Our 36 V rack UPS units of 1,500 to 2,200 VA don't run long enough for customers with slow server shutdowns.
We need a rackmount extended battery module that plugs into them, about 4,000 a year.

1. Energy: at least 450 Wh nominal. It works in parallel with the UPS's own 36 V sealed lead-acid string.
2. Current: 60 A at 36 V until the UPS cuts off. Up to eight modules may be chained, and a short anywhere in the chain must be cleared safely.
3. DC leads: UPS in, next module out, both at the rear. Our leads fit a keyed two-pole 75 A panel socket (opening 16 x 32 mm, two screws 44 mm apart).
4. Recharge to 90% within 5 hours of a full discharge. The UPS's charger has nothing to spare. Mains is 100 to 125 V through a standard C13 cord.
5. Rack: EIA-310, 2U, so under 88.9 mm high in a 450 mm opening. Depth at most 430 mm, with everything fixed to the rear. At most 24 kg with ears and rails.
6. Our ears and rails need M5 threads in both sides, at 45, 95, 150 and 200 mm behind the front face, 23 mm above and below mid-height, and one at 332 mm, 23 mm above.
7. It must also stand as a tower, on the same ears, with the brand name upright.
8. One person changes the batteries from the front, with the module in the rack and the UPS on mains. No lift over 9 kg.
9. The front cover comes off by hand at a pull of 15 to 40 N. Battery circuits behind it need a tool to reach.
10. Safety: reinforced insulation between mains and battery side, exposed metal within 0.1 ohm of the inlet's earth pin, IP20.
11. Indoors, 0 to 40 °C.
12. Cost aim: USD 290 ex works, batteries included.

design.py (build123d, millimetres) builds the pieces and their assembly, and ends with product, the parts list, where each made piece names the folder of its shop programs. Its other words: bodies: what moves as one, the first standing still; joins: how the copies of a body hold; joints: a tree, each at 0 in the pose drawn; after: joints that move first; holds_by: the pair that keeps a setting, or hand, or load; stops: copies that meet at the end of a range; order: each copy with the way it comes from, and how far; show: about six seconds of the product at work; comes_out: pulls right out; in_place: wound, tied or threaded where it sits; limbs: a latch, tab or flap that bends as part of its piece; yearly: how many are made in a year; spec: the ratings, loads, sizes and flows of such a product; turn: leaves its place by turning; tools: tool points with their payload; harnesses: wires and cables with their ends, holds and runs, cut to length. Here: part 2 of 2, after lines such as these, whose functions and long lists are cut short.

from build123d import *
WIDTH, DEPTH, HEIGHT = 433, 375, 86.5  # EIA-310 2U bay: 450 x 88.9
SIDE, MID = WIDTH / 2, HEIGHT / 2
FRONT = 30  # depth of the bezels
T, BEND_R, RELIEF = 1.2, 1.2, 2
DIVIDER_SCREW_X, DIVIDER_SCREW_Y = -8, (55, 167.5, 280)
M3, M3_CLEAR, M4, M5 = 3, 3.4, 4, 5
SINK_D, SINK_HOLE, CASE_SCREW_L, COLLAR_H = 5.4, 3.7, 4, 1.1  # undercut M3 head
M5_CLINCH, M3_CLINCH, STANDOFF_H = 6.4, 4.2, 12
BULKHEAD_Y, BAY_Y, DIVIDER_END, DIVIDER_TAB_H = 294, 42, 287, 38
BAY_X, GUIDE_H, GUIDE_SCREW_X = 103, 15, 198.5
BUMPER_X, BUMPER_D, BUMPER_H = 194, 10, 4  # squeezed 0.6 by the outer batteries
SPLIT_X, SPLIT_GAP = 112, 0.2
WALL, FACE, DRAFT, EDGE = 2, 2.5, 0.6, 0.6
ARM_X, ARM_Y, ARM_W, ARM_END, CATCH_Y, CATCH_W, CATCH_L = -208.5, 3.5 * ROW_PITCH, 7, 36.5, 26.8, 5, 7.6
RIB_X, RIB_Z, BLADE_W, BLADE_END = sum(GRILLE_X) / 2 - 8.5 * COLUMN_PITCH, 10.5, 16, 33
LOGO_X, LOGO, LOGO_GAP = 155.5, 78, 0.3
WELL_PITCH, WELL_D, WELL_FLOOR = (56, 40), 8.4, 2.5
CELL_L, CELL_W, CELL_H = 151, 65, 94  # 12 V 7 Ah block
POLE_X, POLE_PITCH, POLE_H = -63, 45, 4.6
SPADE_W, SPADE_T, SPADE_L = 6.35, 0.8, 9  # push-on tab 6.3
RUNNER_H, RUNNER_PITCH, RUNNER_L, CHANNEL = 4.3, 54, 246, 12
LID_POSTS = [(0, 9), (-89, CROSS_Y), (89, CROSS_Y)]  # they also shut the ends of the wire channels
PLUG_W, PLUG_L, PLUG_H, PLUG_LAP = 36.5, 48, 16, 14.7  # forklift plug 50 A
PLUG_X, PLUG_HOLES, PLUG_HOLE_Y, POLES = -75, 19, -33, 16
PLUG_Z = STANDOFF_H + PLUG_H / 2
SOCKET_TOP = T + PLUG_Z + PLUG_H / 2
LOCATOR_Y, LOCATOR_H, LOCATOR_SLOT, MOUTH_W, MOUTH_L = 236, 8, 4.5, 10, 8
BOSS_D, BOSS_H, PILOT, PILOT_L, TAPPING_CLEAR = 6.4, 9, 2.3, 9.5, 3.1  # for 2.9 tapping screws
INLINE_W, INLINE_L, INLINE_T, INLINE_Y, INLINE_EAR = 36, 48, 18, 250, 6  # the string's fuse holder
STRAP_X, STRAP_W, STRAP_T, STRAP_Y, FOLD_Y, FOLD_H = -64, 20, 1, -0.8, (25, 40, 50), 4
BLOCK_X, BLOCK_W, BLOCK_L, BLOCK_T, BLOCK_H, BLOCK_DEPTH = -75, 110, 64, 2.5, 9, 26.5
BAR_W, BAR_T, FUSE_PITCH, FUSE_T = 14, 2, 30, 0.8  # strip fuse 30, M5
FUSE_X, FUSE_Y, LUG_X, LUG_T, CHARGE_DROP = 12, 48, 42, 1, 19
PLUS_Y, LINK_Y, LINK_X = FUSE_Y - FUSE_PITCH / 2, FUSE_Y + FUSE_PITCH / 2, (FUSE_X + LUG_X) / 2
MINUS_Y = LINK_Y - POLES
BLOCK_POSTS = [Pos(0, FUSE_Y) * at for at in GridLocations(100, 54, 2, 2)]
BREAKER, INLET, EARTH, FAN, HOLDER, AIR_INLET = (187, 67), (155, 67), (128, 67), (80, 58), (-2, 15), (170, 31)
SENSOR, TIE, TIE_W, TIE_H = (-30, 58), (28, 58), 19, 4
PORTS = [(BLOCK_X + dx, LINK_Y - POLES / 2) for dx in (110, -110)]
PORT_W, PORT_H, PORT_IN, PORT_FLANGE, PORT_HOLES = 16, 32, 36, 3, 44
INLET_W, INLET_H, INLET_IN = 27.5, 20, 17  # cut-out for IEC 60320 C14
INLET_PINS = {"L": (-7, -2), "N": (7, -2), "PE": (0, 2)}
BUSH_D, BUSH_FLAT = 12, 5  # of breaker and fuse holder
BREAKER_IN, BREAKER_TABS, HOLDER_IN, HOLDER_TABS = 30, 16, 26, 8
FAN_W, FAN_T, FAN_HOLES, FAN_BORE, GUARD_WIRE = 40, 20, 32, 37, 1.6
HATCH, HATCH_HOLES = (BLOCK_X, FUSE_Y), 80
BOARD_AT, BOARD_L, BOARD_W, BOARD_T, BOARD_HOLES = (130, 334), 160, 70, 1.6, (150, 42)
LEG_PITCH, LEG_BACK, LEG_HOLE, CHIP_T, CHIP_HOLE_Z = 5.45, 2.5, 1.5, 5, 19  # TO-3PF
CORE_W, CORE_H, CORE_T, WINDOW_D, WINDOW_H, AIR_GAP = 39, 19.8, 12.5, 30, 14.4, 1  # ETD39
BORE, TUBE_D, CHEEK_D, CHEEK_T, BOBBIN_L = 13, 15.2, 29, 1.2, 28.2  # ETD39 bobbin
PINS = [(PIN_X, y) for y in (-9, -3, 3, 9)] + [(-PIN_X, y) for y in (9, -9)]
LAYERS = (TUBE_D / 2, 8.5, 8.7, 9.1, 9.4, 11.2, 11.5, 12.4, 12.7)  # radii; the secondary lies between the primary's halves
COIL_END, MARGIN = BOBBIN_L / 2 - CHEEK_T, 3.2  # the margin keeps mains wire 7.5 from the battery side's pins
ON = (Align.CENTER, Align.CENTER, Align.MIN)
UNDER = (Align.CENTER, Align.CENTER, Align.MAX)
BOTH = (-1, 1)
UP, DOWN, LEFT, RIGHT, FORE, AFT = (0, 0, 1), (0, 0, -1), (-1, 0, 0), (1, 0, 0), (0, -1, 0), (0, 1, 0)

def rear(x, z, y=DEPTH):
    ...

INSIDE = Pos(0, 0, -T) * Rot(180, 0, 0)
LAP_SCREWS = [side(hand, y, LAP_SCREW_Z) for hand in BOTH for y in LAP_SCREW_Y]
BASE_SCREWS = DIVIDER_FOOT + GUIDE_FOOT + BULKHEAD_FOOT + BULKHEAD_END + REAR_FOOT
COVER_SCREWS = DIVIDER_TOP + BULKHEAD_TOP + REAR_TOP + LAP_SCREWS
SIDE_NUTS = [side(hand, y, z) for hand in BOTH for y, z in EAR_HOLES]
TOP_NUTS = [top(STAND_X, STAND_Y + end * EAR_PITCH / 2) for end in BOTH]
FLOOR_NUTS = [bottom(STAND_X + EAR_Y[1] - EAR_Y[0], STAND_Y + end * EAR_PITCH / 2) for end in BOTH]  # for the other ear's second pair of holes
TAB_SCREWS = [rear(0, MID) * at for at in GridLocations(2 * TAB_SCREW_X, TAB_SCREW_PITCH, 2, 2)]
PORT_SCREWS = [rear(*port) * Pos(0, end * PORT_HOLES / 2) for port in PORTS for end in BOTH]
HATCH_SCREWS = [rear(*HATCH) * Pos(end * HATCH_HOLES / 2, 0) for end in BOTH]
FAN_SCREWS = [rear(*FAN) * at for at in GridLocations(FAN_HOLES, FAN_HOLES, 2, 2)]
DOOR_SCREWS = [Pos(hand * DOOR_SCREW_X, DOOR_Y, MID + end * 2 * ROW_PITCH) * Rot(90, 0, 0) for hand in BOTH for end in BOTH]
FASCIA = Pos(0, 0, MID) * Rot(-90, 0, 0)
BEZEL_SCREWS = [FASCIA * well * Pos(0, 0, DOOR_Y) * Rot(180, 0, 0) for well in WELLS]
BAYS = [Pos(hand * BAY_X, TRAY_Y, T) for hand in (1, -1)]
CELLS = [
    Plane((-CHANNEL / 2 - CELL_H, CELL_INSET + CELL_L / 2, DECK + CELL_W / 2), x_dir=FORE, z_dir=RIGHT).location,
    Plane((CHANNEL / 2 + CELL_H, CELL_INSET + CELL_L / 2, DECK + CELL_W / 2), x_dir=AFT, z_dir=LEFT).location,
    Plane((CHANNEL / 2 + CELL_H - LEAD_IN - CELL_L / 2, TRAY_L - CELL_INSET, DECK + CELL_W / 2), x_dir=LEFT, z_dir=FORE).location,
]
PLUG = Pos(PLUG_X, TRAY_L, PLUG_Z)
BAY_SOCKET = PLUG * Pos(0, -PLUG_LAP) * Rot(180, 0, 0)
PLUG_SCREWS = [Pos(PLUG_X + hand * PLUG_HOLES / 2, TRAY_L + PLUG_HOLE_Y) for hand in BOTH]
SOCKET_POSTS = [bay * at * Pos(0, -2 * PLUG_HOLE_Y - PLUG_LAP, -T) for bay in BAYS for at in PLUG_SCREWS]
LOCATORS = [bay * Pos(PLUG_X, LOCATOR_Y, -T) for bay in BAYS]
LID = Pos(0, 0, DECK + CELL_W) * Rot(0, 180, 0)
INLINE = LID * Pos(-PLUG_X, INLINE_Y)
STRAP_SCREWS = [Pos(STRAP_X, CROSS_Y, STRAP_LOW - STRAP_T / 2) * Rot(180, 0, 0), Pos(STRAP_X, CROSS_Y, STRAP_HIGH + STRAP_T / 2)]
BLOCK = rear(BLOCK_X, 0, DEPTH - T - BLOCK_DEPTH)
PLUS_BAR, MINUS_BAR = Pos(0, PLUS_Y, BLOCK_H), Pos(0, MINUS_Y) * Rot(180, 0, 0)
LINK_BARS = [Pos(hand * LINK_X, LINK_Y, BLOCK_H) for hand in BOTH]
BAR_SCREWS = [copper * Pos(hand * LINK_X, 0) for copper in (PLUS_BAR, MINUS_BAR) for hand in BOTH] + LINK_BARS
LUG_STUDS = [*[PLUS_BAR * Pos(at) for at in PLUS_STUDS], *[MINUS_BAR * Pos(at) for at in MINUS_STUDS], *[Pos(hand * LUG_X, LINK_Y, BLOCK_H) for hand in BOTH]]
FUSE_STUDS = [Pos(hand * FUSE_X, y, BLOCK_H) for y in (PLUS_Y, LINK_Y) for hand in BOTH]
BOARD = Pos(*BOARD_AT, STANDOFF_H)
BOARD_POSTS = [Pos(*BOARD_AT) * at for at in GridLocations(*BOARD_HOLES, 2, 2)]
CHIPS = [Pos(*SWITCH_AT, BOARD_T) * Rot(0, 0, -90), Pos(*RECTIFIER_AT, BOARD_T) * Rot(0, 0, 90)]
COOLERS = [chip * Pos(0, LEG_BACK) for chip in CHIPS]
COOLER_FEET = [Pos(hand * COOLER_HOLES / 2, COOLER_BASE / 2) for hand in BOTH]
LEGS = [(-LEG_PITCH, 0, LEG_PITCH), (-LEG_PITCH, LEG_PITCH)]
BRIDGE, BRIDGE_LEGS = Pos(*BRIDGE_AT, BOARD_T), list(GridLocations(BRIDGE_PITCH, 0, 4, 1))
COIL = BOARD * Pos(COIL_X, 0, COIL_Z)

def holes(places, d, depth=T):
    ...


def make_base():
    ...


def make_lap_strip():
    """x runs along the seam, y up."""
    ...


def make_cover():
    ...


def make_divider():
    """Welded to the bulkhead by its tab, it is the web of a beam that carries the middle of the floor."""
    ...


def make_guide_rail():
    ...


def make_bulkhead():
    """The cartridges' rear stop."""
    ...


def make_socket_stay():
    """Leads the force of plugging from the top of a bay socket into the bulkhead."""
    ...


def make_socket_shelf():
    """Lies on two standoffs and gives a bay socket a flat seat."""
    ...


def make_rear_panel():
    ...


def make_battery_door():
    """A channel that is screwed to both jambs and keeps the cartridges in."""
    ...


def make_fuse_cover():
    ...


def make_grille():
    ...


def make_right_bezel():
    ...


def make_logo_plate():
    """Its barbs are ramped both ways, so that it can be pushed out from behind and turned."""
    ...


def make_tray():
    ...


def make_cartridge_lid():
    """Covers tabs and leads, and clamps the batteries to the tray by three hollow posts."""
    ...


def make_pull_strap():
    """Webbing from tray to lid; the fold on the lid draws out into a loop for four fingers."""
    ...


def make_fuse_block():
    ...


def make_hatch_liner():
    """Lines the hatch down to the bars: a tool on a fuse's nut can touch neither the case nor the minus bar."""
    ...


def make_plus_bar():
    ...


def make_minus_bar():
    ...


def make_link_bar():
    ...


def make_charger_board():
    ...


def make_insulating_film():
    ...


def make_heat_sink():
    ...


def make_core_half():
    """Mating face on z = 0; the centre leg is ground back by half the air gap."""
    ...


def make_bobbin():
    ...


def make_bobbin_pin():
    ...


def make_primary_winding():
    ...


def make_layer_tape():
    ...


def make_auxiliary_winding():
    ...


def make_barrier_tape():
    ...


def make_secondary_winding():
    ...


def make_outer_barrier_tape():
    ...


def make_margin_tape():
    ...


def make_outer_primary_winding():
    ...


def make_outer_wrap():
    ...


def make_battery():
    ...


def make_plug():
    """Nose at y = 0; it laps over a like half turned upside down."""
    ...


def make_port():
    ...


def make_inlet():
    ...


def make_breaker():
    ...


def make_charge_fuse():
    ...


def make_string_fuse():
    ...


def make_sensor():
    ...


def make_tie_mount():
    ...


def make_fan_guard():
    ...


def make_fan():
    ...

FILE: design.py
def make_fuse():
    with BuildPart() as fuse:
        Box(12, 41, FUSE_T, align=ON)
        Box(12, 16, 7, align=ON)
        with GridLocations(0, FUSE_PITCH, 1, 2):
            Hole(2.7)
    return fuse.part


def make_chip(legs):
    with BuildPart() as chip:
        with Locations((0, LEG_BACK - CHIP_T / 2, 4)):
            Box(15.5, CHIP_T, 21, align=ON)
        with Locations([(x, 0, -3.5) for x in legs]):
            Box(1.1, 0.6, 8, align=ON)
        holes(rear(0, CHIP_HOLE_Z, LEG_BACK), M3_CLEAR, CHIP_T)
    return chip.part


def make_bridge():
    with BuildPart() as bridge:
        with Locations((0, 0, 2)):
            Box(22, 3.5, 18.5, align=ON)
            with Locations(BRIDGE_LEGS):
                Box(1.1, 0.6, 5.5, align=UNDER)
    return bridge.part


def make_bumper():
    with BuildPart() as bumper:
        Cone(BUMPER_D / 2 - 0.8, BUMPER_D / 2, BUMPER_H, align=UNDER)
    return bumper.part


def make_countersunk_screw():
    with BuildPart() as screw:
        Cylinder(M3 / 2, CASE_SCREW_L, align=UNDER)
        Cone(M3 / 2, SINK_D / 2, (SINK_D - M3) / 2, align=UNDER)
        with PolarLocations(0, 2, angular_range=180):
            Box(2.8, 0.7, 1, align=UNDER, mode=Mode.SUBTRACT)
    return screw.part


def make_pan_screw(d, length, head=5.6, height=2.4):
    with BuildPart() as screw:
        Cylinder(head / 2, height, align=ON)
        fillet(screw.edges().sort_by(Axis.Z)[-1], height / 2)
        Cylinder(d / 2, length, align=UNDER)
    return screw.part


def make_flange_screw(d, length, flange, height):
    with BuildPart() as screw:
        add(make_pan_screw(d, length, 5.2, height))
        Cylinder(flange / 2, 0.7, align=ON)
        with BuildSketch(Plane.XY.offset(height)):
            RegularPolygon(1, 6, major_radius=False)
        extrude(amount=-1, mode=Mode.SUBTRACT)
    return screw.part


def make_nut(d, flats, height, washer=0):
    with BuildPart() as nut:
        with BuildSketch():
            RegularPolygon(flats / 2, 6, major_radius=False)
        extrude(amount=height)
        if washer:
            Cylinder(washer / 2, 1, align=ON)
        Hole(d / 2)
    return nut.part


def make_clinch_nut(d, shank, body, height):
    with BuildPart() as nut:
        Cylinder(body / 2, height, align=ON)
        Cylinder(shank / 2, 0.9, align=UNDER)
        Hole(d / 2)
    return nut.part


def make_post(d, length, bore=0):
    with BuildPart() as post:
        Cylinder(d / 2, length, align=ON)
        if bore:
            Hole(bore / 2)
    return post.part


if __name__ == "__main__":
    rail, lap, stay, shelf, bumper = make_guide_rail(), make_lap_strip(), make_socket_stay(), make_socket_shelf(), make_bumper()
    tray, lid, strap, battery, plug, string_fuse = make_tray(), make_cartridge_lid(), make_pull_strap(), make_battery(), make_plug(), make_string_fuse()
    link, fuse, port, sink, core, pin = make_link_bar(), make_fuse(), make_port(), make_heat_sink(), make_core_half(), make_bobbin_pin()
    case_screw, standoff, locator = make_countersunk_screw(), make_post(M3_CLINCH, STANDOFF_H, M3), make_post(M3_CLINCH, LOCATOR_H, M3)
    flange_screw, strap_screw, bush_nut = make_flange_screw(M3, 6, 6.9, 1.65), make_flange_screw(2.9, 9.5, 8, 2.2), make_nut(BUSH_D, 15, 2.5)
    ear_nut, case_nut = make_clinch_nut(M5, M5_CLINCH, 8.7, 2), make_clinch_nut(M3, M3_CLINCH, 6.3, 1.5)
    m3x5, m3x6, m3x10, m3x22 = (make_pan_screw(M3, length) for length in (5, 6, 10, 22))
    bar_screw, plug_screw, fan_screw = make_pan_screw(2.9, 9.5, 5.5), make_pan_screw(2.9, 25, 5.5), make_pan_screw(4.2, 13, 8, 3.5)
    m4_stud, m5_stud, m4_nut, m5_nut = make_post(M4, 12), make_post(M5, 12), make_nut(M4, 7, 4.2, 9), make_nut(M5, 8, 5.2, 10)
    assembly = Compound(children=[
        Location() * make_base(),  # Base-1
        Location() * make_cover(),  # Cover-1
        *[Plane.YZ.offset(x).location * lap for x in (T - SIDE, SIDE - 2 * T)],  # Lap strip
        Location() * make_divider(),  # Divider-1
        Location() * rail,  # Guide rail-1
        Pos(0, 2 * DIVIDER_SCREW_Y[1]) * Rot(0, 0, 180) * rail,  # Guide rail-2
        Location() * make_bulkhead(),  # Bulkhead-1
        *[Pos(hand * BAY_X + PLUG_X, 0) * stay for hand in BOTH],  # Socket stay
        *[bay * BAY_SOCKET * Pos(0, PLUG_HOLE_Y, PLUG_H / 2) * shelf for bay in BAYS],  # Socket shelf
        Location() * make_rear_panel(),  # Rear panel-1
        Location() * make_battery_door(),  # Battery door-1
        *[Pos(hand * BUMPER_X, FRONT, MID) * Rot(90, 0, 0) * bumper for hand in BOTH],  # Door bumper
        rear(*HATCH) * make_fuse_cover(),  # Fuse cover-1
        FASCIA * make_grille(),  # Grille-1
        FASCIA * make_right_bezel(),  # Right bezel-1
        FASCIA * Pos(LOGO_X, 0) * make_logo_plate(),  # Logo plate-1
        *[bay * tray for bay in BAYS],  # Tray
        *[bay * LID * lid for bay in BAYS],  # Cartridge lid
        *[bay * Pos(STRAP_X, 0) * strap for bay in BAYS],  # Pull strap
        *[bay * INLINE * string_fuse for bay in BAYS],  # String fuse
        *[bay * cell * battery for bay in BAYS for cell in CELLS],  # Battery
        *[bay * PLUG * plug for bay in BAYS],  # Cartridge plug
        *[bay * BAY_SOCKET * plug for bay in BAYS],  # Bay socket
        BLOCK * make_fuse_block(),  # Fuse block-1
        BLOCK * PLUS_BAR * make_plus_bar(),  # Plus bar-1
        BLOCK * MINUS_BAR * make_minus_bar(),  # Minus bar-1
        *[BLOCK * at * link for at in LINK_BARS],  # Link bar
        *[BLOCK * Pos(hand * FUSE_X, FUSE_Y, BLOCK_H + BAR_T) * fuse for hand in BOTH],  # Fuse
        rear(*HATCH) * INSIDE * Pos(0, 0, WALL) * make_hatch_liner(),  # Hatch liner-1
        rear(*HOLDER) * make_charge_fuse(),  # Charge fuse-1
        rear(*HOLDER) * INSIDE * bush_nut,  # Holder nut-1
        rear(*SENSOR, BULKHEAD_Y + T) * make_sensor(),  # Temperature sensor-1
        rear(*TIE, BULKHEAD_Y + T) * make_tie_mount(),  # Tie mount-1
        *[rear(*at) * port for at in PORTS],  # DC port
        rear(*INLET) * make_inlet(),  # Mains inlet-1
        rear(*BREAKER, DEPTH - T) * make_breaker(),  # Breaker-1
        rear(*BREAKER) * bush_nut,  # Breaker nut-1
        rear(*FAN) * INSIDE * make_fan(),  # Fan-1
        rear(*FAN) * make_fan_guard(),  # Fan guard-1
        Pos(*BOARD_AT, T) * make_insulating_film(),  # Insulating film-1
        BOARD * make_charger_board(),  # Charger board-1
        *[BOARD * at * sink for at in COOLERS],  # Heat sink
        BOARD * CHIPS[0] * make_chip(LEGS[0]),  # Transistor-1
        BOARD * CHIPS[1] * make_chip(LEGS[1]),  # Rectifier-1
        BOARD * BRIDGE * make_bridge(),  # Bridge-1
        *[COIL * Rot(turn, 0, 0) * core for turn in (0, 180)],  # Core half
        COIL * make_bobbin(),  # Bobbin-1
        *[COIL * Pos(*at, 1 - BOBBIN_L / 2) * pin for at in PINS],  # Bobbin pin
        COIL * make_primary_winding(),  # Primary winding-1
        COIL * make_layer_tape(),  # Layer tape-1
        COIL * make_auxiliary_winding(),  # Auxiliary winding-1
        COIL * make_barrier_tape(),  # Barrier tape-1
        COIL * make_secondary_winding(),  # Secondary winding-1
        COIL * make_outer_barrier_tape(),  # Outer barrier tape-1
        COIL * make_margin_tape(),  # Margin tape-1
        COIL * make_outer_primary_winding(),  # Outer primary winding-1
        COIL * make_outer_wrap(),  # Outer wrap-1
        *[at * INSIDE * ear_nut for at in SIDE_NUTS + TOP_NUTS + FLOOR_NUTS],  # Ear nut
        *[at * INSIDE * Pos(0, 0, T) * case_nut for at in LAP_SCREWS + DOOR_SCREWS],  # Case nut
        *[at * standoff for at in SOCKET_POSTS + BOARD_POSTS],  # Standoff
        *[at * locator for at in LOCATORS],  # Locating pin
        *[at * Pos(0, 0, LOCATOR_H) * flange_screw for at in LOCATORS],  # Pin screw
        *[at * case_screw for at in BASE_SCREWS],  # Base screw
        *[at * case_screw for at in COVER_SCREWS],  # Cover screw
        *[at * m3x6 for at in TAB_SCREWS],  # Panel screw
        *[at * Pos(0, 0, T) * m3x6 for at in HATCH_SCREWS],  # Hatch screw
        *[at * Pos(0, 0, PORT_FLANGE) * m3x6 for at in PORT_SCREWS],  # Port screw
        *[at * flange_screw for at in DOOR_SCREWS],  # Door screw
        *[at * Pos(0, 0, WELL_FLOOR) * m3x5 for at in BEZEL_SCREWS],  # Bezel screw
        *[at * Pos(0, 0, STANDOFF_H + BOARD_T) * m3x6 for at in BOARD_POSTS],  # Board screw
        *[BOARD * at * foot * Pos(0, 0, -BOARD_T) * Rot(180, 0, 0) * m3x6 for at in COOLERS for foot in COOLER_FEET],  # Sink screw
        *[BOARD * at * Pos(0, -CHIP_T, CHIP_HOLE_Z) * Rot(90, 0, 0) * m3x10 for at in COOLERS],  # Chip screw
        *[at * Pos(0, 0, SOCKET_TOP + T) * m3x22 for at in SOCKET_POSTS],  # Socket screw
        *[bay * at * Pos(0, 0, PLUG_Z + PLUG_H / 2) * plug_screw for bay in BAYS for at in PLUG_SCREWS],  # Plug screw
        *[bay * Pos(*at, RUNNER_H) * Rot(180, 0, 0) * bar_screw for bay in BAYS for at in LID_POSTS],  # Lid screw
        *[bay * INLINE * Pos(0, 0, BOSS_H + WALL) * bar_screw for bay in BAYS],  # Holder screw
        *[bay * at * strap_screw for bay in BAYS for at in STRAP_SCREWS],  # Strap screw
        *[BLOCK * at * Pos(0, 0, BAR_T) * bar_screw for at in BAR_SCREWS],  # Bar screw
        *[BLOCK * at * Pos(0, 0, BLOCK_DEPTH + T) * bar_screw for at in BLOCK_POSTS],  # Block screw
        *[at * Pos(0, 0, GUARD_WIRE) * fan_screw for at in FAN_SCREWS],  # Fan screw
        *[BLOCK * at * m5_stud for at in LUG_STUDS + FUSE_STUDS],  # Terminal stud
        *[BLOCK * at * Pos(0, 0, BAR_T + LUG_T) * m5_nut for at in LUG_STUDS],  # Terminal nut
        *[BLOCK * at * Pos(0, 0, BAR_T + FUSE_T) * m5_nut for at in FUSE_STUDS],  # Terminal nut
        rear(*SENSOR, BULKHEAD_Y) * m4_stud,  # Sensor stud-1
        rear(*SENSOR, BULKHEAD_Y + T + LUG_T) * m4_nut,  # Sensor nut-1
        rear(*EARTH) * Rot(180, 0, 0) * m4_stud,  # Earth stud-1
        rear(*EARTH) * INSIDE * Pos(0, 0, LUG_T) * m4_nut,  # Earth nut-1
    ])


def copies(name, first, last):
    return [f"{name}-{k}" for k in range(first, last + 1)]


def made(material, finish, *names, **more):
    return {name: {"folder": name.lower().replace(" ", "_"), "material": material, "finish": finish, **more} for name in names}


def bought(what, *names, **more):
    return {name: {"bought": what, **more} for name in names}


def thread(male, d, pitch, start, end):
    return {"finish": "zinc steel", "threads": [{"male": male, "d": d, "pitch": pitch, "from": [0, 0, start], "to": [0, 0, end]}]}


def put(what, way, travel=20):
    return {"put": [what] if isinstance(what, str) else what, "from": way, "travel": travel}


def group(name, first, *steps):
    return {"group": name, "steps": [{"put": [first]}, *steps]}


def cartridge(k):
    counts = {"Tray": 1, "Cartridge lid": 1, "Pull strap": 1, "Cartridge plug": 1, "String fuse": 1, "Battery": 3,
              "Plug screw": 2, "Lid screw": 3, "Holder screw": 1, "Strap screw": 2}
    return {name: copies(name, count * (k - 1) + 1, count * k) for name, count in counts.items()}


def cartridge_steps(k):
    its = cartridge(k)
    return [group(f"lid {k}", *its["Cartridge lid"], put(its["String fuse"], DOWN, 70), put(its["Holder screw"], DOWN)),
            group(f"cartridge {k}", *its["Tray"], put(its["Cartridge plug"] + its["Battery"], UP, 80), put(its["Plug screw"], UP, 80),
                  put(f"@lid {k}", UP, 80), put(its["Lid screw"], DOWN), put(its["Pull strap"], FORE, 200),
                  put(its["Strap screw"][0], DOWN), put(its["Strap screw"][1], UP)),
            put(f"@cartridge {k}", FORE, 280)]


STUDS_IN = {"Plus bar-1": (1, 2, 3, 11, 12), "Minus bar-1": (4, 5, 6, 7, 8), "Link bar-1": (9, 13), "Link bar-2": (10, 14)}
WINDINGS = ["Primary winding-1", "Layer tape-1", "Auxiliary winding-1", "Barrier tape-1", "Secondary winding-1", "Outer barrier tape-1",
            "Outer primary winding-1", "Outer wrap-1"]
FLEX, SWING, UNDONE = 5, 7, 9.6 * 360  # degrees that free the grille's snaps, its tongues, and the door's screws
GRILLE_OFF, DOOR_OFF = 450, 350
UNSCREWED = {f"screw {k}": UNDONE for k in (1, 2, 3, 4)}


# Wiring
def terminal(on, by, frame, at, out, **more):
    return {"on": on, "by": by, "at": (frame * Pos(at)).position, "out": Axis(at, out).located(frame).direction, **more}


def way(frame, *points):
    return [(frame * Pos(at)).position for at in points]


def lead(net, wire, amps, after, start, finish, length, points):
    """A harness of one wire."""
    return {"name": f"{start['on']} to {finish['on']}", "after": after, "ends": {"a": start, "b": finish},
            "runs": [["a", length, *points, "b"]], "wires": [[net, "a.1", "b.1", wire, amps]]}


def lug(k, out):
    stud = BLOCK * LUG_STUDS[k - 1]
    return terminal(f"Terminal stud-{k}", "ring M5", stud, (0, 0, BAR_T), out, row=stud.z_axis.direction)


def string_leads(k):
    """Three batteries and a fuse in series; the plus tabs are on top."""
    bay, after = BAYS[k - 1], f"Plug screw-{2 * k}"
    plus, minus = ([terminal(f"Battery-{3 * k - 2 + n}", "spade 6.3", bay * cell, (POLE_X + SPADE_L, pole * POLE_PITCH / 2, CELL_H + POLE_H), RIGHT)
                    for n, cell in enumerate(CELLS)] for pole in BOTH)
    low, high = (terminal(f"Cartridge plug-{k}", "solder", bay * PLUG, (pole * POLES / 2, -PLUG_L, 0), FORE) for pole in BOTH)
    fused, feed = (terminal(f"String fuse-{k}", "lead", bay * INLINE, (pole * POLES / 2, -INLINE_EAR - INLINE_L, INLINE_T / 2), FORE) for pole in BOTH)
    return [lead("BAT-", BLACK, AMPS / 2, after, minus[0], low, 215, way(bay, (0, 103, 30), (0, 120, 44), (0, 145, 42), (-20, 160, 36), (-65, 162, 26), (-83, 185, 21))),
            lead(f"12V {k}", BLACK, AMPS / 2, after, plus[0], minus[1], 110, way(bay, (-3, 95, 58), (-3, 78, 38), (0, 58, 19))),
            lead(f"24V {k}", BLACK, AMPS / 2, after, plus[1], minus[2], 210,
                 way(bay, (3, 60, 56), (3, 78, 40), (3, 100, 42), (2, 120, 51), (1, 145, 50), (20, 158, 38), (42, 160, 19))),
            lead(f"36V {k}", RED, AMPS / 2, after, plus[2], feed, 190, way(bay, (0, 162, 62), (-60, 161, 57), (-81, 176, 60))),
            lead("BAT+", RED, AMPS / 2, after, high, fused, 105, way(bay, (-67, 185, 21), (-67, 167, 41)))]


def block_leads(k):
    """Bay socket and rear port on one side of the fuse block. The lugs are bolted on at the bench; the contacts latch in last."""
    hand, bay, after = BOTH[k - 1], BAYS[k - 1], "Bar screw-3"
    out, loop = (hand, 0, 0), [(hand * 108, 0, -34), (hand * 86, 0, -36)]
    low, high = (terminal(f"Bay socket-{k}", "solder", bay * BAY_SOCKET, (pole * POLES / 2, -PLUG_L, 0), FORE, after="@rear panel") for pole in BOTH)
    minus, plus = (terminal(f"DC port-{k}", "solder", rear(*PORTS[k - 1]), (0, pole * POLES / 2, -PORT_IN), DOWN, after="Block screw-1") for pole in BOTH)
    return [lead("BAT+", RED, AMPS / 2, after, high, lug(2 * k - 1, out), (78, 69)[k - 1], way(BLOCK, (hand * 88, 24, 8))),
            lead("BAT-", BLACK, AMPS / 2, after, low, lug(6 + k, out), (57, 73)[k - 1], way(BLOCK, (hand * 84, 32, -4))),
            lead(f"PORT+ {k}", "AWG6 silicone red", AMPS, after, plus, lug(8 + k, out), 125, way(BLOCK * Pos(0, LINK_Y), *loop, (hand * 78, 0, -6))),
            lead("BAT-", "AWG6 silicone black", AMPS, after, minus, lug(2 * k + 2, out), 112, way(BLOCK * Pos(0, MINUS_Y), *loop, (hand * 76, 0, -14)))]


def winding_ends(k, first, lengths, wire, amps, margin=0):
    """The sleeved ends of layer k drop through the bobbin's window to their pins; they pass a margin outside the wrap."""
    tails = []
    for pin, (net, length) in enumerate(lengths.items(), first):
        x, y = PINS[pin - 1]
        root = Vector(x, y).normalized() * (LAYERS[-1] + 0.6) if margin else Vector(x, y / 2).normalized() * (LAYERS[k + 1] - 0.2)
        start = terminal(WINDINGS[k], "lead", COIL, (root.X, root.Y, margin - COIL_END), DOWN)
        finish = terminal(f"Bobbin pin-{pin}", "solder", COIL, (x, y, 2 - CORE_H), (root.X - x, root.Y - y, 0))
        tails.append(lead(net, wire, amps, WINDINGS[-1], start, finish, length, []))
    return tails


AMPS, CHARGE_AMPS, MAINS_AMPS = 60, 3.6, 3.1
RED, BLACK = "AWG10 silicone red", "AWG10 silicone black"
INLET_ENDS = {net: terminal("Mains inlet-1", "spade 6.3", rear(*INLET), (*at, -INLET_IN - SPADE_L), DOWN) for net, at in INLET_PINS.items()}
BREAKER_ENDS = [terminal("Breaker-1", "spade 6.3", rear(*BREAKER), (tab * BREAKER_TABS / 2, 0, -T - BREAKER_IN - SPADE_L), DOWN) for tab in BOTH]
HOLDER_ENDS = [terminal("Charge fuse-1", "spade 6.3", rear(*HOLDER), (tab * HOLDER_TABS / 2, 0, -HOLDER_IN - SPADE_L), DOWN, after="Block screw-1") for tab in BOTH]
HARNESSES = [
    *string_leads(1), *string_leads(2), *block_leads(1), *block_leads(2),
    # the coils' own strands in PTFE sleeves; the primary's wire runs on unbroken from its inner half to its outer
    *winding_ends(0, 3, {"DRAIN": 9}, "AWG24 PTFE white", 2.4), *winding_ends(6, 4, {"HV": 10.5}, "AWG24 PTFE white", 2.4, MARGIN),
    *winding_ends(2, 1, {"PGND": 12, "AUX": 9}, "AWG24 PTFE white", 0.05),
    *winding_ends(4, 5, {"SEC": 10, "GND": 10}, "AWG20 PTFE yellow", 5.2),
    lead("L in", "AWG18 brown", MAINS_AMPS, "@rear panel", INLET_ENDS["L"], BREAKER_ENDS[1], 50, [(170, 312, 69)]),
    lead("PE", "AWG18 green-yellow", 0, "@rear panel", INLET_ENDS["PE"], terminal("Earth stud-1", "ring M4", rear(*EARTH), (0, 0, -T), RIGHT), 100,
         [(140, 324, 76), (110, 352, 72)]),
    {"name": "Mains", "after": "@rear panel",
     "ends": {"board": {"board": "Charger board-1", "ref": "J1"}, "live": BREAKER_ENDS[0], "neutral": INLET_ENDS["N"]},
     "runs": [["board", 55, (190, 305, 58), "live"], ["board", 75, (166, 304, 58), (150, 316, 66), "neutral"]],
     "wires": [["L", "board.1", "live.1", "AWG18 brown", MAINS_AMPS], ["N", "board.2", "neutral.1", "AWG18 blue", MAINS_AMPS]]},
    lead("BAT+", "AWG12 silicone red", CHARGE_AMPS, "Bar screw-3", lug(2, LEFT), HOLDER_ENDS[1], 100, [(-42, 349, 11), (-34, 326, 14), (-20, 314, 15)]),
    {"name": "Charge", "after": "@rear panel",
     "ends": {"board": {"board": "Charger board-1", "ref": "J2"}, "plus": HOLDER_ENDS[0], "minus": lug(5, FORE),
              "sense": {"board": "Charger board-1", "ref": "J4"}, "sensor": terminal("Temperature sensor-1", "lead", rear(*SENSOR, BULKHEAD_Y + T), (-17, 0, 2), LEFT)},
     "holds": {"tie": {"tie": "Tie mount-1", "at": (TIE[0], BULKHEAD_Y + T + TIE_H + 3, TIE[1]), "along": LEFT}},
     "runs": [["board", 65, (58, 308, 56), "tie"], ["sense", 65, (52, 303, 48), "tie"], ["tie", 45, "sensor"],
              ["tie", 80, (4, 305, 45), (2, 314, 18), "plus"], ["tie", 130, (-20, 318, 72), (-68, 338, 72), "minus"]],
     "wires": [["CHARGE", "board.1", "plus.1", "AWG18 red", CHARGE_AMPS], ["BAT-", "board.2", "minus.1", "AWG18 black", CHARGE_AMPS],
               ["NTC", "sense.1", "sensor.1", "AWG26 white", 0.001], ["REF", "sense.2", "sensor.2", "AWG26 white", 0.001]]},
    {"name": "Fan", "after": "@rear panel",
     "ends": {"board": {"board": "Charger board-1", "ref": "J3"}, "fan": terminal("Fan-1", "lead", rear(*FAN), (FAN_W / 2, 0, -FAN_T + 2), RIGHT)},
     "runs": [["board", 40, "fan"]],
     "wires": [["VOUT", "board.1", "fan.1", "AWG26 red", 0.05], ["GND", "board.2", "fan.2", "AWG26 black", 0.05]]},
]

product = {
    "name": "2U extended battery module, 36 V",
    "yearly": 4000,
    # volts, amps and ka (ten modules chained) are the battery side's DC; hz and watts_lost the 120 V charger's at full current; grams with the rack kit
    "spec": {"size": [WIDTH, None, HEIGHT], "grams": 21600, "volts": 36, "amps": AMPS, "hz": 60, "ka": 2.9, "watts_lost": 24, "ip": 20,
             "mates": [["Fuse-1", "strip fuse 30"], ["Plus bar-1", "strip holder 30"], ["Core half-1", "ETD core 39"], ["Bobbin-1", "ETD bobbin 39"],
                       ["Mains inlet-1", "IEC 60320 C14"], ["Ear nut-1", "M5"]],
             "swap": {"pull": FORE, "grip": "Pull strap-1", "release": "door", "live": True, "tools": True}},
    "pieces": {
        **made("galvanised steel DX51D", "zinc steel", "Base", "Cover", "Lap strip", "Divider", "Guide rail", "Bulkhead", "Socket stay", "Socket shelf",
               "Rear panel", "Fuse cover"),
        **made("fabric", "black fabric", "Pull strap"),
        **made("steel DC01", "#15151c paint", "Battery door"),
        **made("PC-ABS V0", "#1c1c24 plastic", "Grille", "Right bezel", "Logo plate"),
        **made("ABS V0", "black plastic", "Tray", "Cartridge lid"),
        **made("PC V0", "black plastic", "Insulating film", flexible=True),
        **made("PBT-GF30 V0", "black plastic", "Fuse block", "Hatch liner", "Bobbin"),
        **made("copper ETP", "tin", "Plus bar", "Minus bar", "Link bar"),
        **made("FR4", "green plastic", "Charger board"),
        **made("aluminium 6063-T6", "aluminium", "Heat sink"),
        **made("ceramic ferrite MnZn", "dark grey plastic", "Core half"),
        **made("phosphor bronze", "tin", "Bobbin pin"),
        **made("copper winding", "copper", "Primary winding", "Auxiliary winding", "Secondary winding", "Outer primary winding"),
        **made("insulation winding", "yellow plastic", "Layer tape", "Barrier tape", "Outer barrier tape", "Margin tape", "Outer wrap"),
        **bought("sealed lead-acid battery 12 V 7 Ah, 151 x 65 x 99, tabs 6.3", "Battery", finish="dark grey plastic", grams=2300),
        **bought("two-pole battery connector SB50, 50 A", "Cartridge plug", "Bay socket", finish="grey plastic", material="PC", grams=35),
        **bought("bolt-down strip fuse 70 A 80 V DC, breaks 3 kA, holes 30 apart", "Fuse", finish="green plastic", grams=5),
        **bought("capped in-line holder with AWG10 leads and MAXI blade fuse 50 A 58 V", "String fuse", finish="black plastic", grams=30),
        **bought("panel holder with screw cap and ceramic fuse 5x20, T 6.3 A 150 V DC, breaks 1.5 kA", "Charge fuse", finish="black plastic", grams=8,
                 threads=thread(True, BUSH_D, 1, 0, -10)["threads"]),
        **bought("ring-lug NTC thermistor 10k, B 3950, with leads", "Temperature sensor", finish="tin", grams=2),
        **bought("self-adhesive cable tie mount 19 x 19", "Tie mount", finish="white plastic", material="PA6", grams=1),
        **bought("wire finger guard for a 40 mm fan", "Fan guard", finish="chrome", grams=5),
        **bought("keyed two-pole panel socket 75 A", "DC port", finish="red plastic", material="PC", grams=45),
        **bought("snap-in mains inlet IEC 60320 C14, 10 A 250 V", "Mains inlet", finish="black plastic", material="PA6", grams=12),
        **bought("push-to-reset thermal circuit breaker 10 A 250 V", "Breaker", finish="black plastic", grams=20,
                 threads=thread(True, BUSH_D, 1, 0, 8)["threads"]),
        **bought("panel nut M12x1", "Breaker nut", "Holder nut", **thread(False, BUSH_D, 1, 0, 2.5)),
        **bought("fan 40 x 40 x 20, 48 V 2 W", "Fan", finish="black plastic", material="PBT-GF30", grams=30),
        **bought("MOSFET 600 V 20 A, insulated TO-3PF, loss 4.5 W", "Transistor", finish="black plastic", grams=6),
        **bought("ultrafast diode 300 V 30 A, insulated TO-3PF, loss 3 W", "Rectifier", finish="black plastic", grams=6),
        **bought("bridge rectifier 600 V 4 A, GBU, loss 2.5 W", "Bridge", finish="black plastic", grams=4),
        **bought("undercut flat-head cross-recess screw M3x4 for thin sheet, head 5.4 x 1.2", "Base screw", "Cover screw", **thread(True, M3, 0.5, -T, -CASE_SCREW_L)),
        **bought("nut M5 with captive conical washer", "Terminal nut", **thread(False, M5, 0.8, 0, 5.2)),
        **bought("nut M4 with captive toothed washer", "Sensor nut", "Earth nut", **thread(False, M4, 0.7, 0, 4.2)),
        **bought("flanged button screw M3x6, flange 6.9, hexagon socket 2", "Door screw", "Pin screw", **thread(True, M3, 0.5, 0, -6)),
        **bought("washer-head screw for plastics 2.9x9.5, washer 8", "Strap screw", **thread(True, 2.9, -1.3, 0, -9.5)),
        **bought("FOOT 10x4", "Door bumper"),
        **bought("CLINCH M5", "Ear nut"),
        **bought("CLINCH M3", "Case nut"),
        **bought("STANDOFF M3x8", "Locating pin"),
        **bought("STANDOFF M3x12", "Standoff"),
        **bought("STUD M4x12", "Sensor stud", "Earth stud"),
        **bought("STUD M5x12", "Terminal stud"),
        **bought("ISO7045 M3x5", "Bezel screw"),
        **bought("ISO7045 M3x6", "Panel screw", "Hatch screw", "Port screw", "Board screw", "Sink screw"),
        **bought("ISO7045 M3x10", "Chip screw"),
        **bought("ISO7045 M3x22", "Socket screw"),
        **bought("TAPPING 2.9x9.5", "Bar screw", "Block screw", "Lid screw", "Holder screw"),
        **bought("TAPPING 2.9x25", "Plug screw"),
        **bought("TAPPING 4.2x13", "Fan screw"),
    },
    "joins": [
        *[[strip, "Base-1", "weld"] for strip in copies("Lap strip", 1, 2)],  # spot welds
        *[[part, "Bulkhead-1", "weld"] for part in copies("Socket stay", 1, 2) + ["Divider-1"]],
        # self-clinching: no interference, the sheet flows into a groove of the shank
        *[[f"Case nut-{k + 1}", f"Lap strip-{k // 3 + 1}", "press"] for k in range(6)],
        *[[part, "Base-1", "press"] for part in copies("Ear nut", 1, 18) + copies("Case nut", 7, 10) + copies("Standoff", 1, 8)],
        *[[part, "Base-1", "press"] for part in copies("Ear nut", 21, 22) + copies("Locating pin", 1, 2)],
        *[[nut, "Cover-1", "press"] for nut in copies("Ear nut", 19, 20)],
        ["Sensor stud-1", "Bulkhead-1", "press"],
        *[[f"Terminal stud-{k}", copper, "press"] for copper, studs in STUDS_IN.items() for k in studs],
        ["Earth stud-1", "Rear panel-1", "press"],
        ["Mains inlet-1", "Rear panel-1", "snap"],
        ["Logo plate-1", "Right bezel-1", "snap"],
        # adhesive tape, drawn without thickness
        ["Tie mount-1", "Bulkhead-1", "glue"],
        *[[bumper, "Battery door-1", "glue"] for bumper in copies("Door bumper", 1, 2)],
        *[[f"Battery-{k + 1}", f"Tray-{k // 3 + 1}", "glue"] for k in range(6)],
        ["Insulating film-1", "Base-1", "glue"],
        # wound tight and varnished
        *[[outer, inner, "glue"] for outer, inner in zip(WINDINGS, ["Bobbin-1"] + WINDINGS)],
        *[["Margin tape-1", tape, "glue"] for tape in ("Outer barrier tape-1", "Outer wrap-1")],
        # epoxy
        ["Core half-1", "Core half-2", "glue"],
        ["Core half-2", "Charger board-1", "glue"],
        # knurled pins
        *[[pin, "Bobbin-1", "press"] for pin in copies("Bobbin pin", 1, 6)],
        *[[part, "Charger board-1", "solder"] for part in copies("Bobbin pin", 1, 6) + ["Transistor-1", "Rectifier-1", "Bridge-1"]],
    ],
    "harnesses": HARNESSES,
    "bodies": {
        "case": ["Base-1"],
        "grille": ["Grille-1"],
        "door": ["Battery door-1", "Right bezel-1", "Logo plate-1", *copies("Bezel screw", 1, 4), *copies("Door bumper", 1, 2)],
        **{f"screw {k}": [f"Door screw-{k}"] for k in (1, 2, 3, 4)},
        **{f"cartridge {k}": sum(cartridge(k).values(), []) for k in (1, 2)},
    },
    "limbs": [{"name": name, "of": "Grille-1", "box": [[ARM_X - 4, hand * 26 - 3, RIB_Z + 0.1], [ARM_X + 4, hand * 26 + 3, ARM_END + 1]],
               "at": [ARM_X, RIB_Z + 0.1, MID - hand * ARM_Y], "axis": [hand, 0, 0], "range": [0, FLEX]}
              for name, hand in (("upper snap", -1), ("lower snap", 1))],
    "joints": [  # once free, grille and door are carried off by hand
        {"name": "grille", "type": "turn-slide", "on": "case", "moves": "grille", "at": [SPLIT_X, 0, MID], "axis": FORE, "about": UP,
         "range": {"turn": [0, SWING], "slide": [0, GRILLE_OFF]}, "comes_out": True, "after": {"upper snap": FLEX, "lower snap": FLEX, "grille.turn": SWING},
         "holds_by": ["Grille-1", "Battery door-1"]},
        *[{"name": f"screw {k}", "type": "screw", "on": "case", "moves": f"screw {k}", "at": at.position, "axis": FORE, "pitch": 0.5,
           "range": [0, UNDONE], "comes_out": True, "after": {"grille.slide": GRILLE_OFF}} for k, at in enumerate(DOOR_SCREWS, 1)],
        {"name": "door", "type": "slide", "on": "case", "moves": "door", "at": [0, FRONT, MID], "axis": FORE, "range": [0, DOOR_OFF],
         "comes_out": True, "holds_by": ["Door screw-1", "Battery door-1"], "after": {"grille.slide": GRILLE_OFF, **UNSCREWED}},
        *[{"name": f"cartridge {k}", "type": "slide", "on": "case", "moves": f"cartridge {k}", "at": bay.position, "axis": FORE, "range": [0, 270],
           "comes_out": True, "after": {"grille.slide": GRILLE_OFF, **UNSCREWED, "door": DOOR_OFF}} for k, bay in enumerate(BAYS, 1)],
    ],
    # the door's bumpers press the cartridges against their stop
    "stops": [{"joint": f"cartridge {k}", "at": 0, "between": [f"Tray-{k}", "Bulkhead-1"]} for k in (1, 2)],
    "show": [
        {"move": {"upper snap": FLEX, "lower snap": FLEX}, "seconds": 0.2},
        {"move": {"grille.turn": SWING}, "seconds": 0.6},
        {"move": {"grille.slide": GRILLE_OFF}, "seconds": 1.2},
        {"move": UNSCREWED, "seconds": 0.8},
        {"move": {"door": DOOR_OFF}, "seconds": 1.4},
        {"move": {"cartridge 1": 120, "cartridge 2": 120}, "seconds": 1.8},
    ],
    "order": [
        {"put": ["Base-1"]}, put(copies("Lap strip", 1, 2), UP, 30),
        put(copies("Ear nut", 1, 9) + copies("Case nut", 1, 3), RIGHT), put(copies("Ear nut", 10, 18) + copies("Case nut", 4, 6), LEFT),
        put(copies("Case nut", 7, 10), AFT, 6), put(copies("Ear nut", 21, 22), UP), put(copies("Standoff", 1, 8) + copies("Locating pin", 1, 2), DOWN),
        put(copies("Guide rail", 1, 2) + copies("Pin screw", 1, 2), UP, 100),
        group("bulkhead", "Bulkhead-1", put(copies("Socket stay", 1, 2), AFT), put(["Divider-1", "Sensor stud-1"], FORE),
              put(["Temperature sensor-1", "Tie mount-1"], AFT), put("Sensor nut-1", AFT)),

        {"put": ["@bulkhead"], "path": [[-2, 0, 0], [0, 0, 100]]}, put(copies("Base screw", 1, 11), DOWN), put("Base screw-12", RIGHT),
        put(copies("Socket shelf", 1, 2), AFT, 100), put(copies("Bay socket", 1, 2), AFT, 100), put(copies("Socket screw", 1, 4), UP, 80),
        group("transformer", "Bobbin-1", put(copies("Bobbin pin", 1, 6), UP, 40),
              *[{"put": [coil], "in_place": "wound"} for coil in (*WINDINGS[:-2], "Margin tape-1", *WINDINGS[-2:])],
              put("Core half-1", UP), put("Core half-2", DOWN, 30)),
        # both chips lie on thermal paste, which is not drawn
        group("switch", "Heat sink-1", put("Transistor-1", LEFT), put("Chip screw-1", LEFT)),
        group("rectifier", "Heat sink-2", put("Rectifier-1", RIGHT), put("Chip screw-2", RIGHT)),
        group("charger", "Charger board-1", put("@switch", UP), put("@rectifier", UP), put(copies("Sink screw", 1, 4), DOWN), put("@transformer", UP, 50),
              put("Bridge-1", UP)),
        put("Insulating film-1", UP, 100),
        {"put": ["@charger"], "path": [[0, 0, 20], [-9, 0, 0], [0, 11, 0], [0, 0, 70]]}, put(copies("Board screw", 1, 4), UP, 80),
        *[group(copper, copper, put([f"Terminal stud-{k}" for k in studs], AFT if copper == "Minus bar-1" else FORE)) for copper, studs in STUDS_IN.items()],
        group("fuse block", "Fuse block-1", *[put(copper, AFT) for copper in ("@Plus bar-1", "@Link bar-1", "@Link bar-2")],
              put([f"Bar screw-{k}" for k in (1, 2, 5, 6)], AFT), put("@Minus bar-1", FORE), put(copies("Bar screw", 3, 4), FORE),
              put([f"Terminal nut-{k}" for k in (1, 2, 3, 9, 10)], AFT), put([f"Terminal nut-{k}" for k in (4, 6, 7, 8)], FORE)),
        group("rear panel", "Rear panel-1", put(["Earth stud-1", "Mains inlet-1", "DC port-1", "DC port-2", "Charge fuse-1", "Fan guard-1"], AFT, 50),
              put(["Breaker-1", "Fan-1", "Holder nut-1", "Hatch liner-1"], FORE, 40), put("@fuse block", FORE, 40),
              put(["Breaker nut-1", *copies("Port screw", 1, 4), *copies("Fan screw", 1, 4), *copies("Block screw", 1, 4)], AFT)),
        put("@rear panel", AFT, 60), put(copies("Panel screw", 1, 4), AFT), put(copies("Base screw", 13, 15), DOWN), put(["Earth nut-1", "Terminal nut-5"], FORE, 14),
        group("cover", "Cover-1", put(copies("Ear nut", 19, 20), DOWN)),
        put("@cover", UP), put(copies("Cover screw", 1, 10), UP), put(copies("Cover screw", 11, 13), LEFT), put(copies("Cover screw", 14, 16), RIGHT),
        put(copies("Fuse", 1, 2), AFT), put(copies("Terminal nut", 11, 14), AFT), put("Fuse cover-1", AFT), put(copies("Hatch screw", 1, 2), AFT),
        *cartridge_steps(1), *cartridge_steps(2),
        group("door", "Battery door-1", put(copies("Door screw", 3, 4), FORE), put("Right bezel-1", FORE), put(copies("Bezel screw", 1, 4), FORE, 40),
              put("Logo plate-1", FORE), put(copies("Door bumper", 1, 2), AFT)),
        put("@door", FORE, 40), put(copies("Door screw", 1, 2), FORE),
        {**put("Grille-1", FORE, 50), "turn": {"at": [SPLIT_X, 0, MID], "axis": UP, "angle": SWING}},
    ],
}
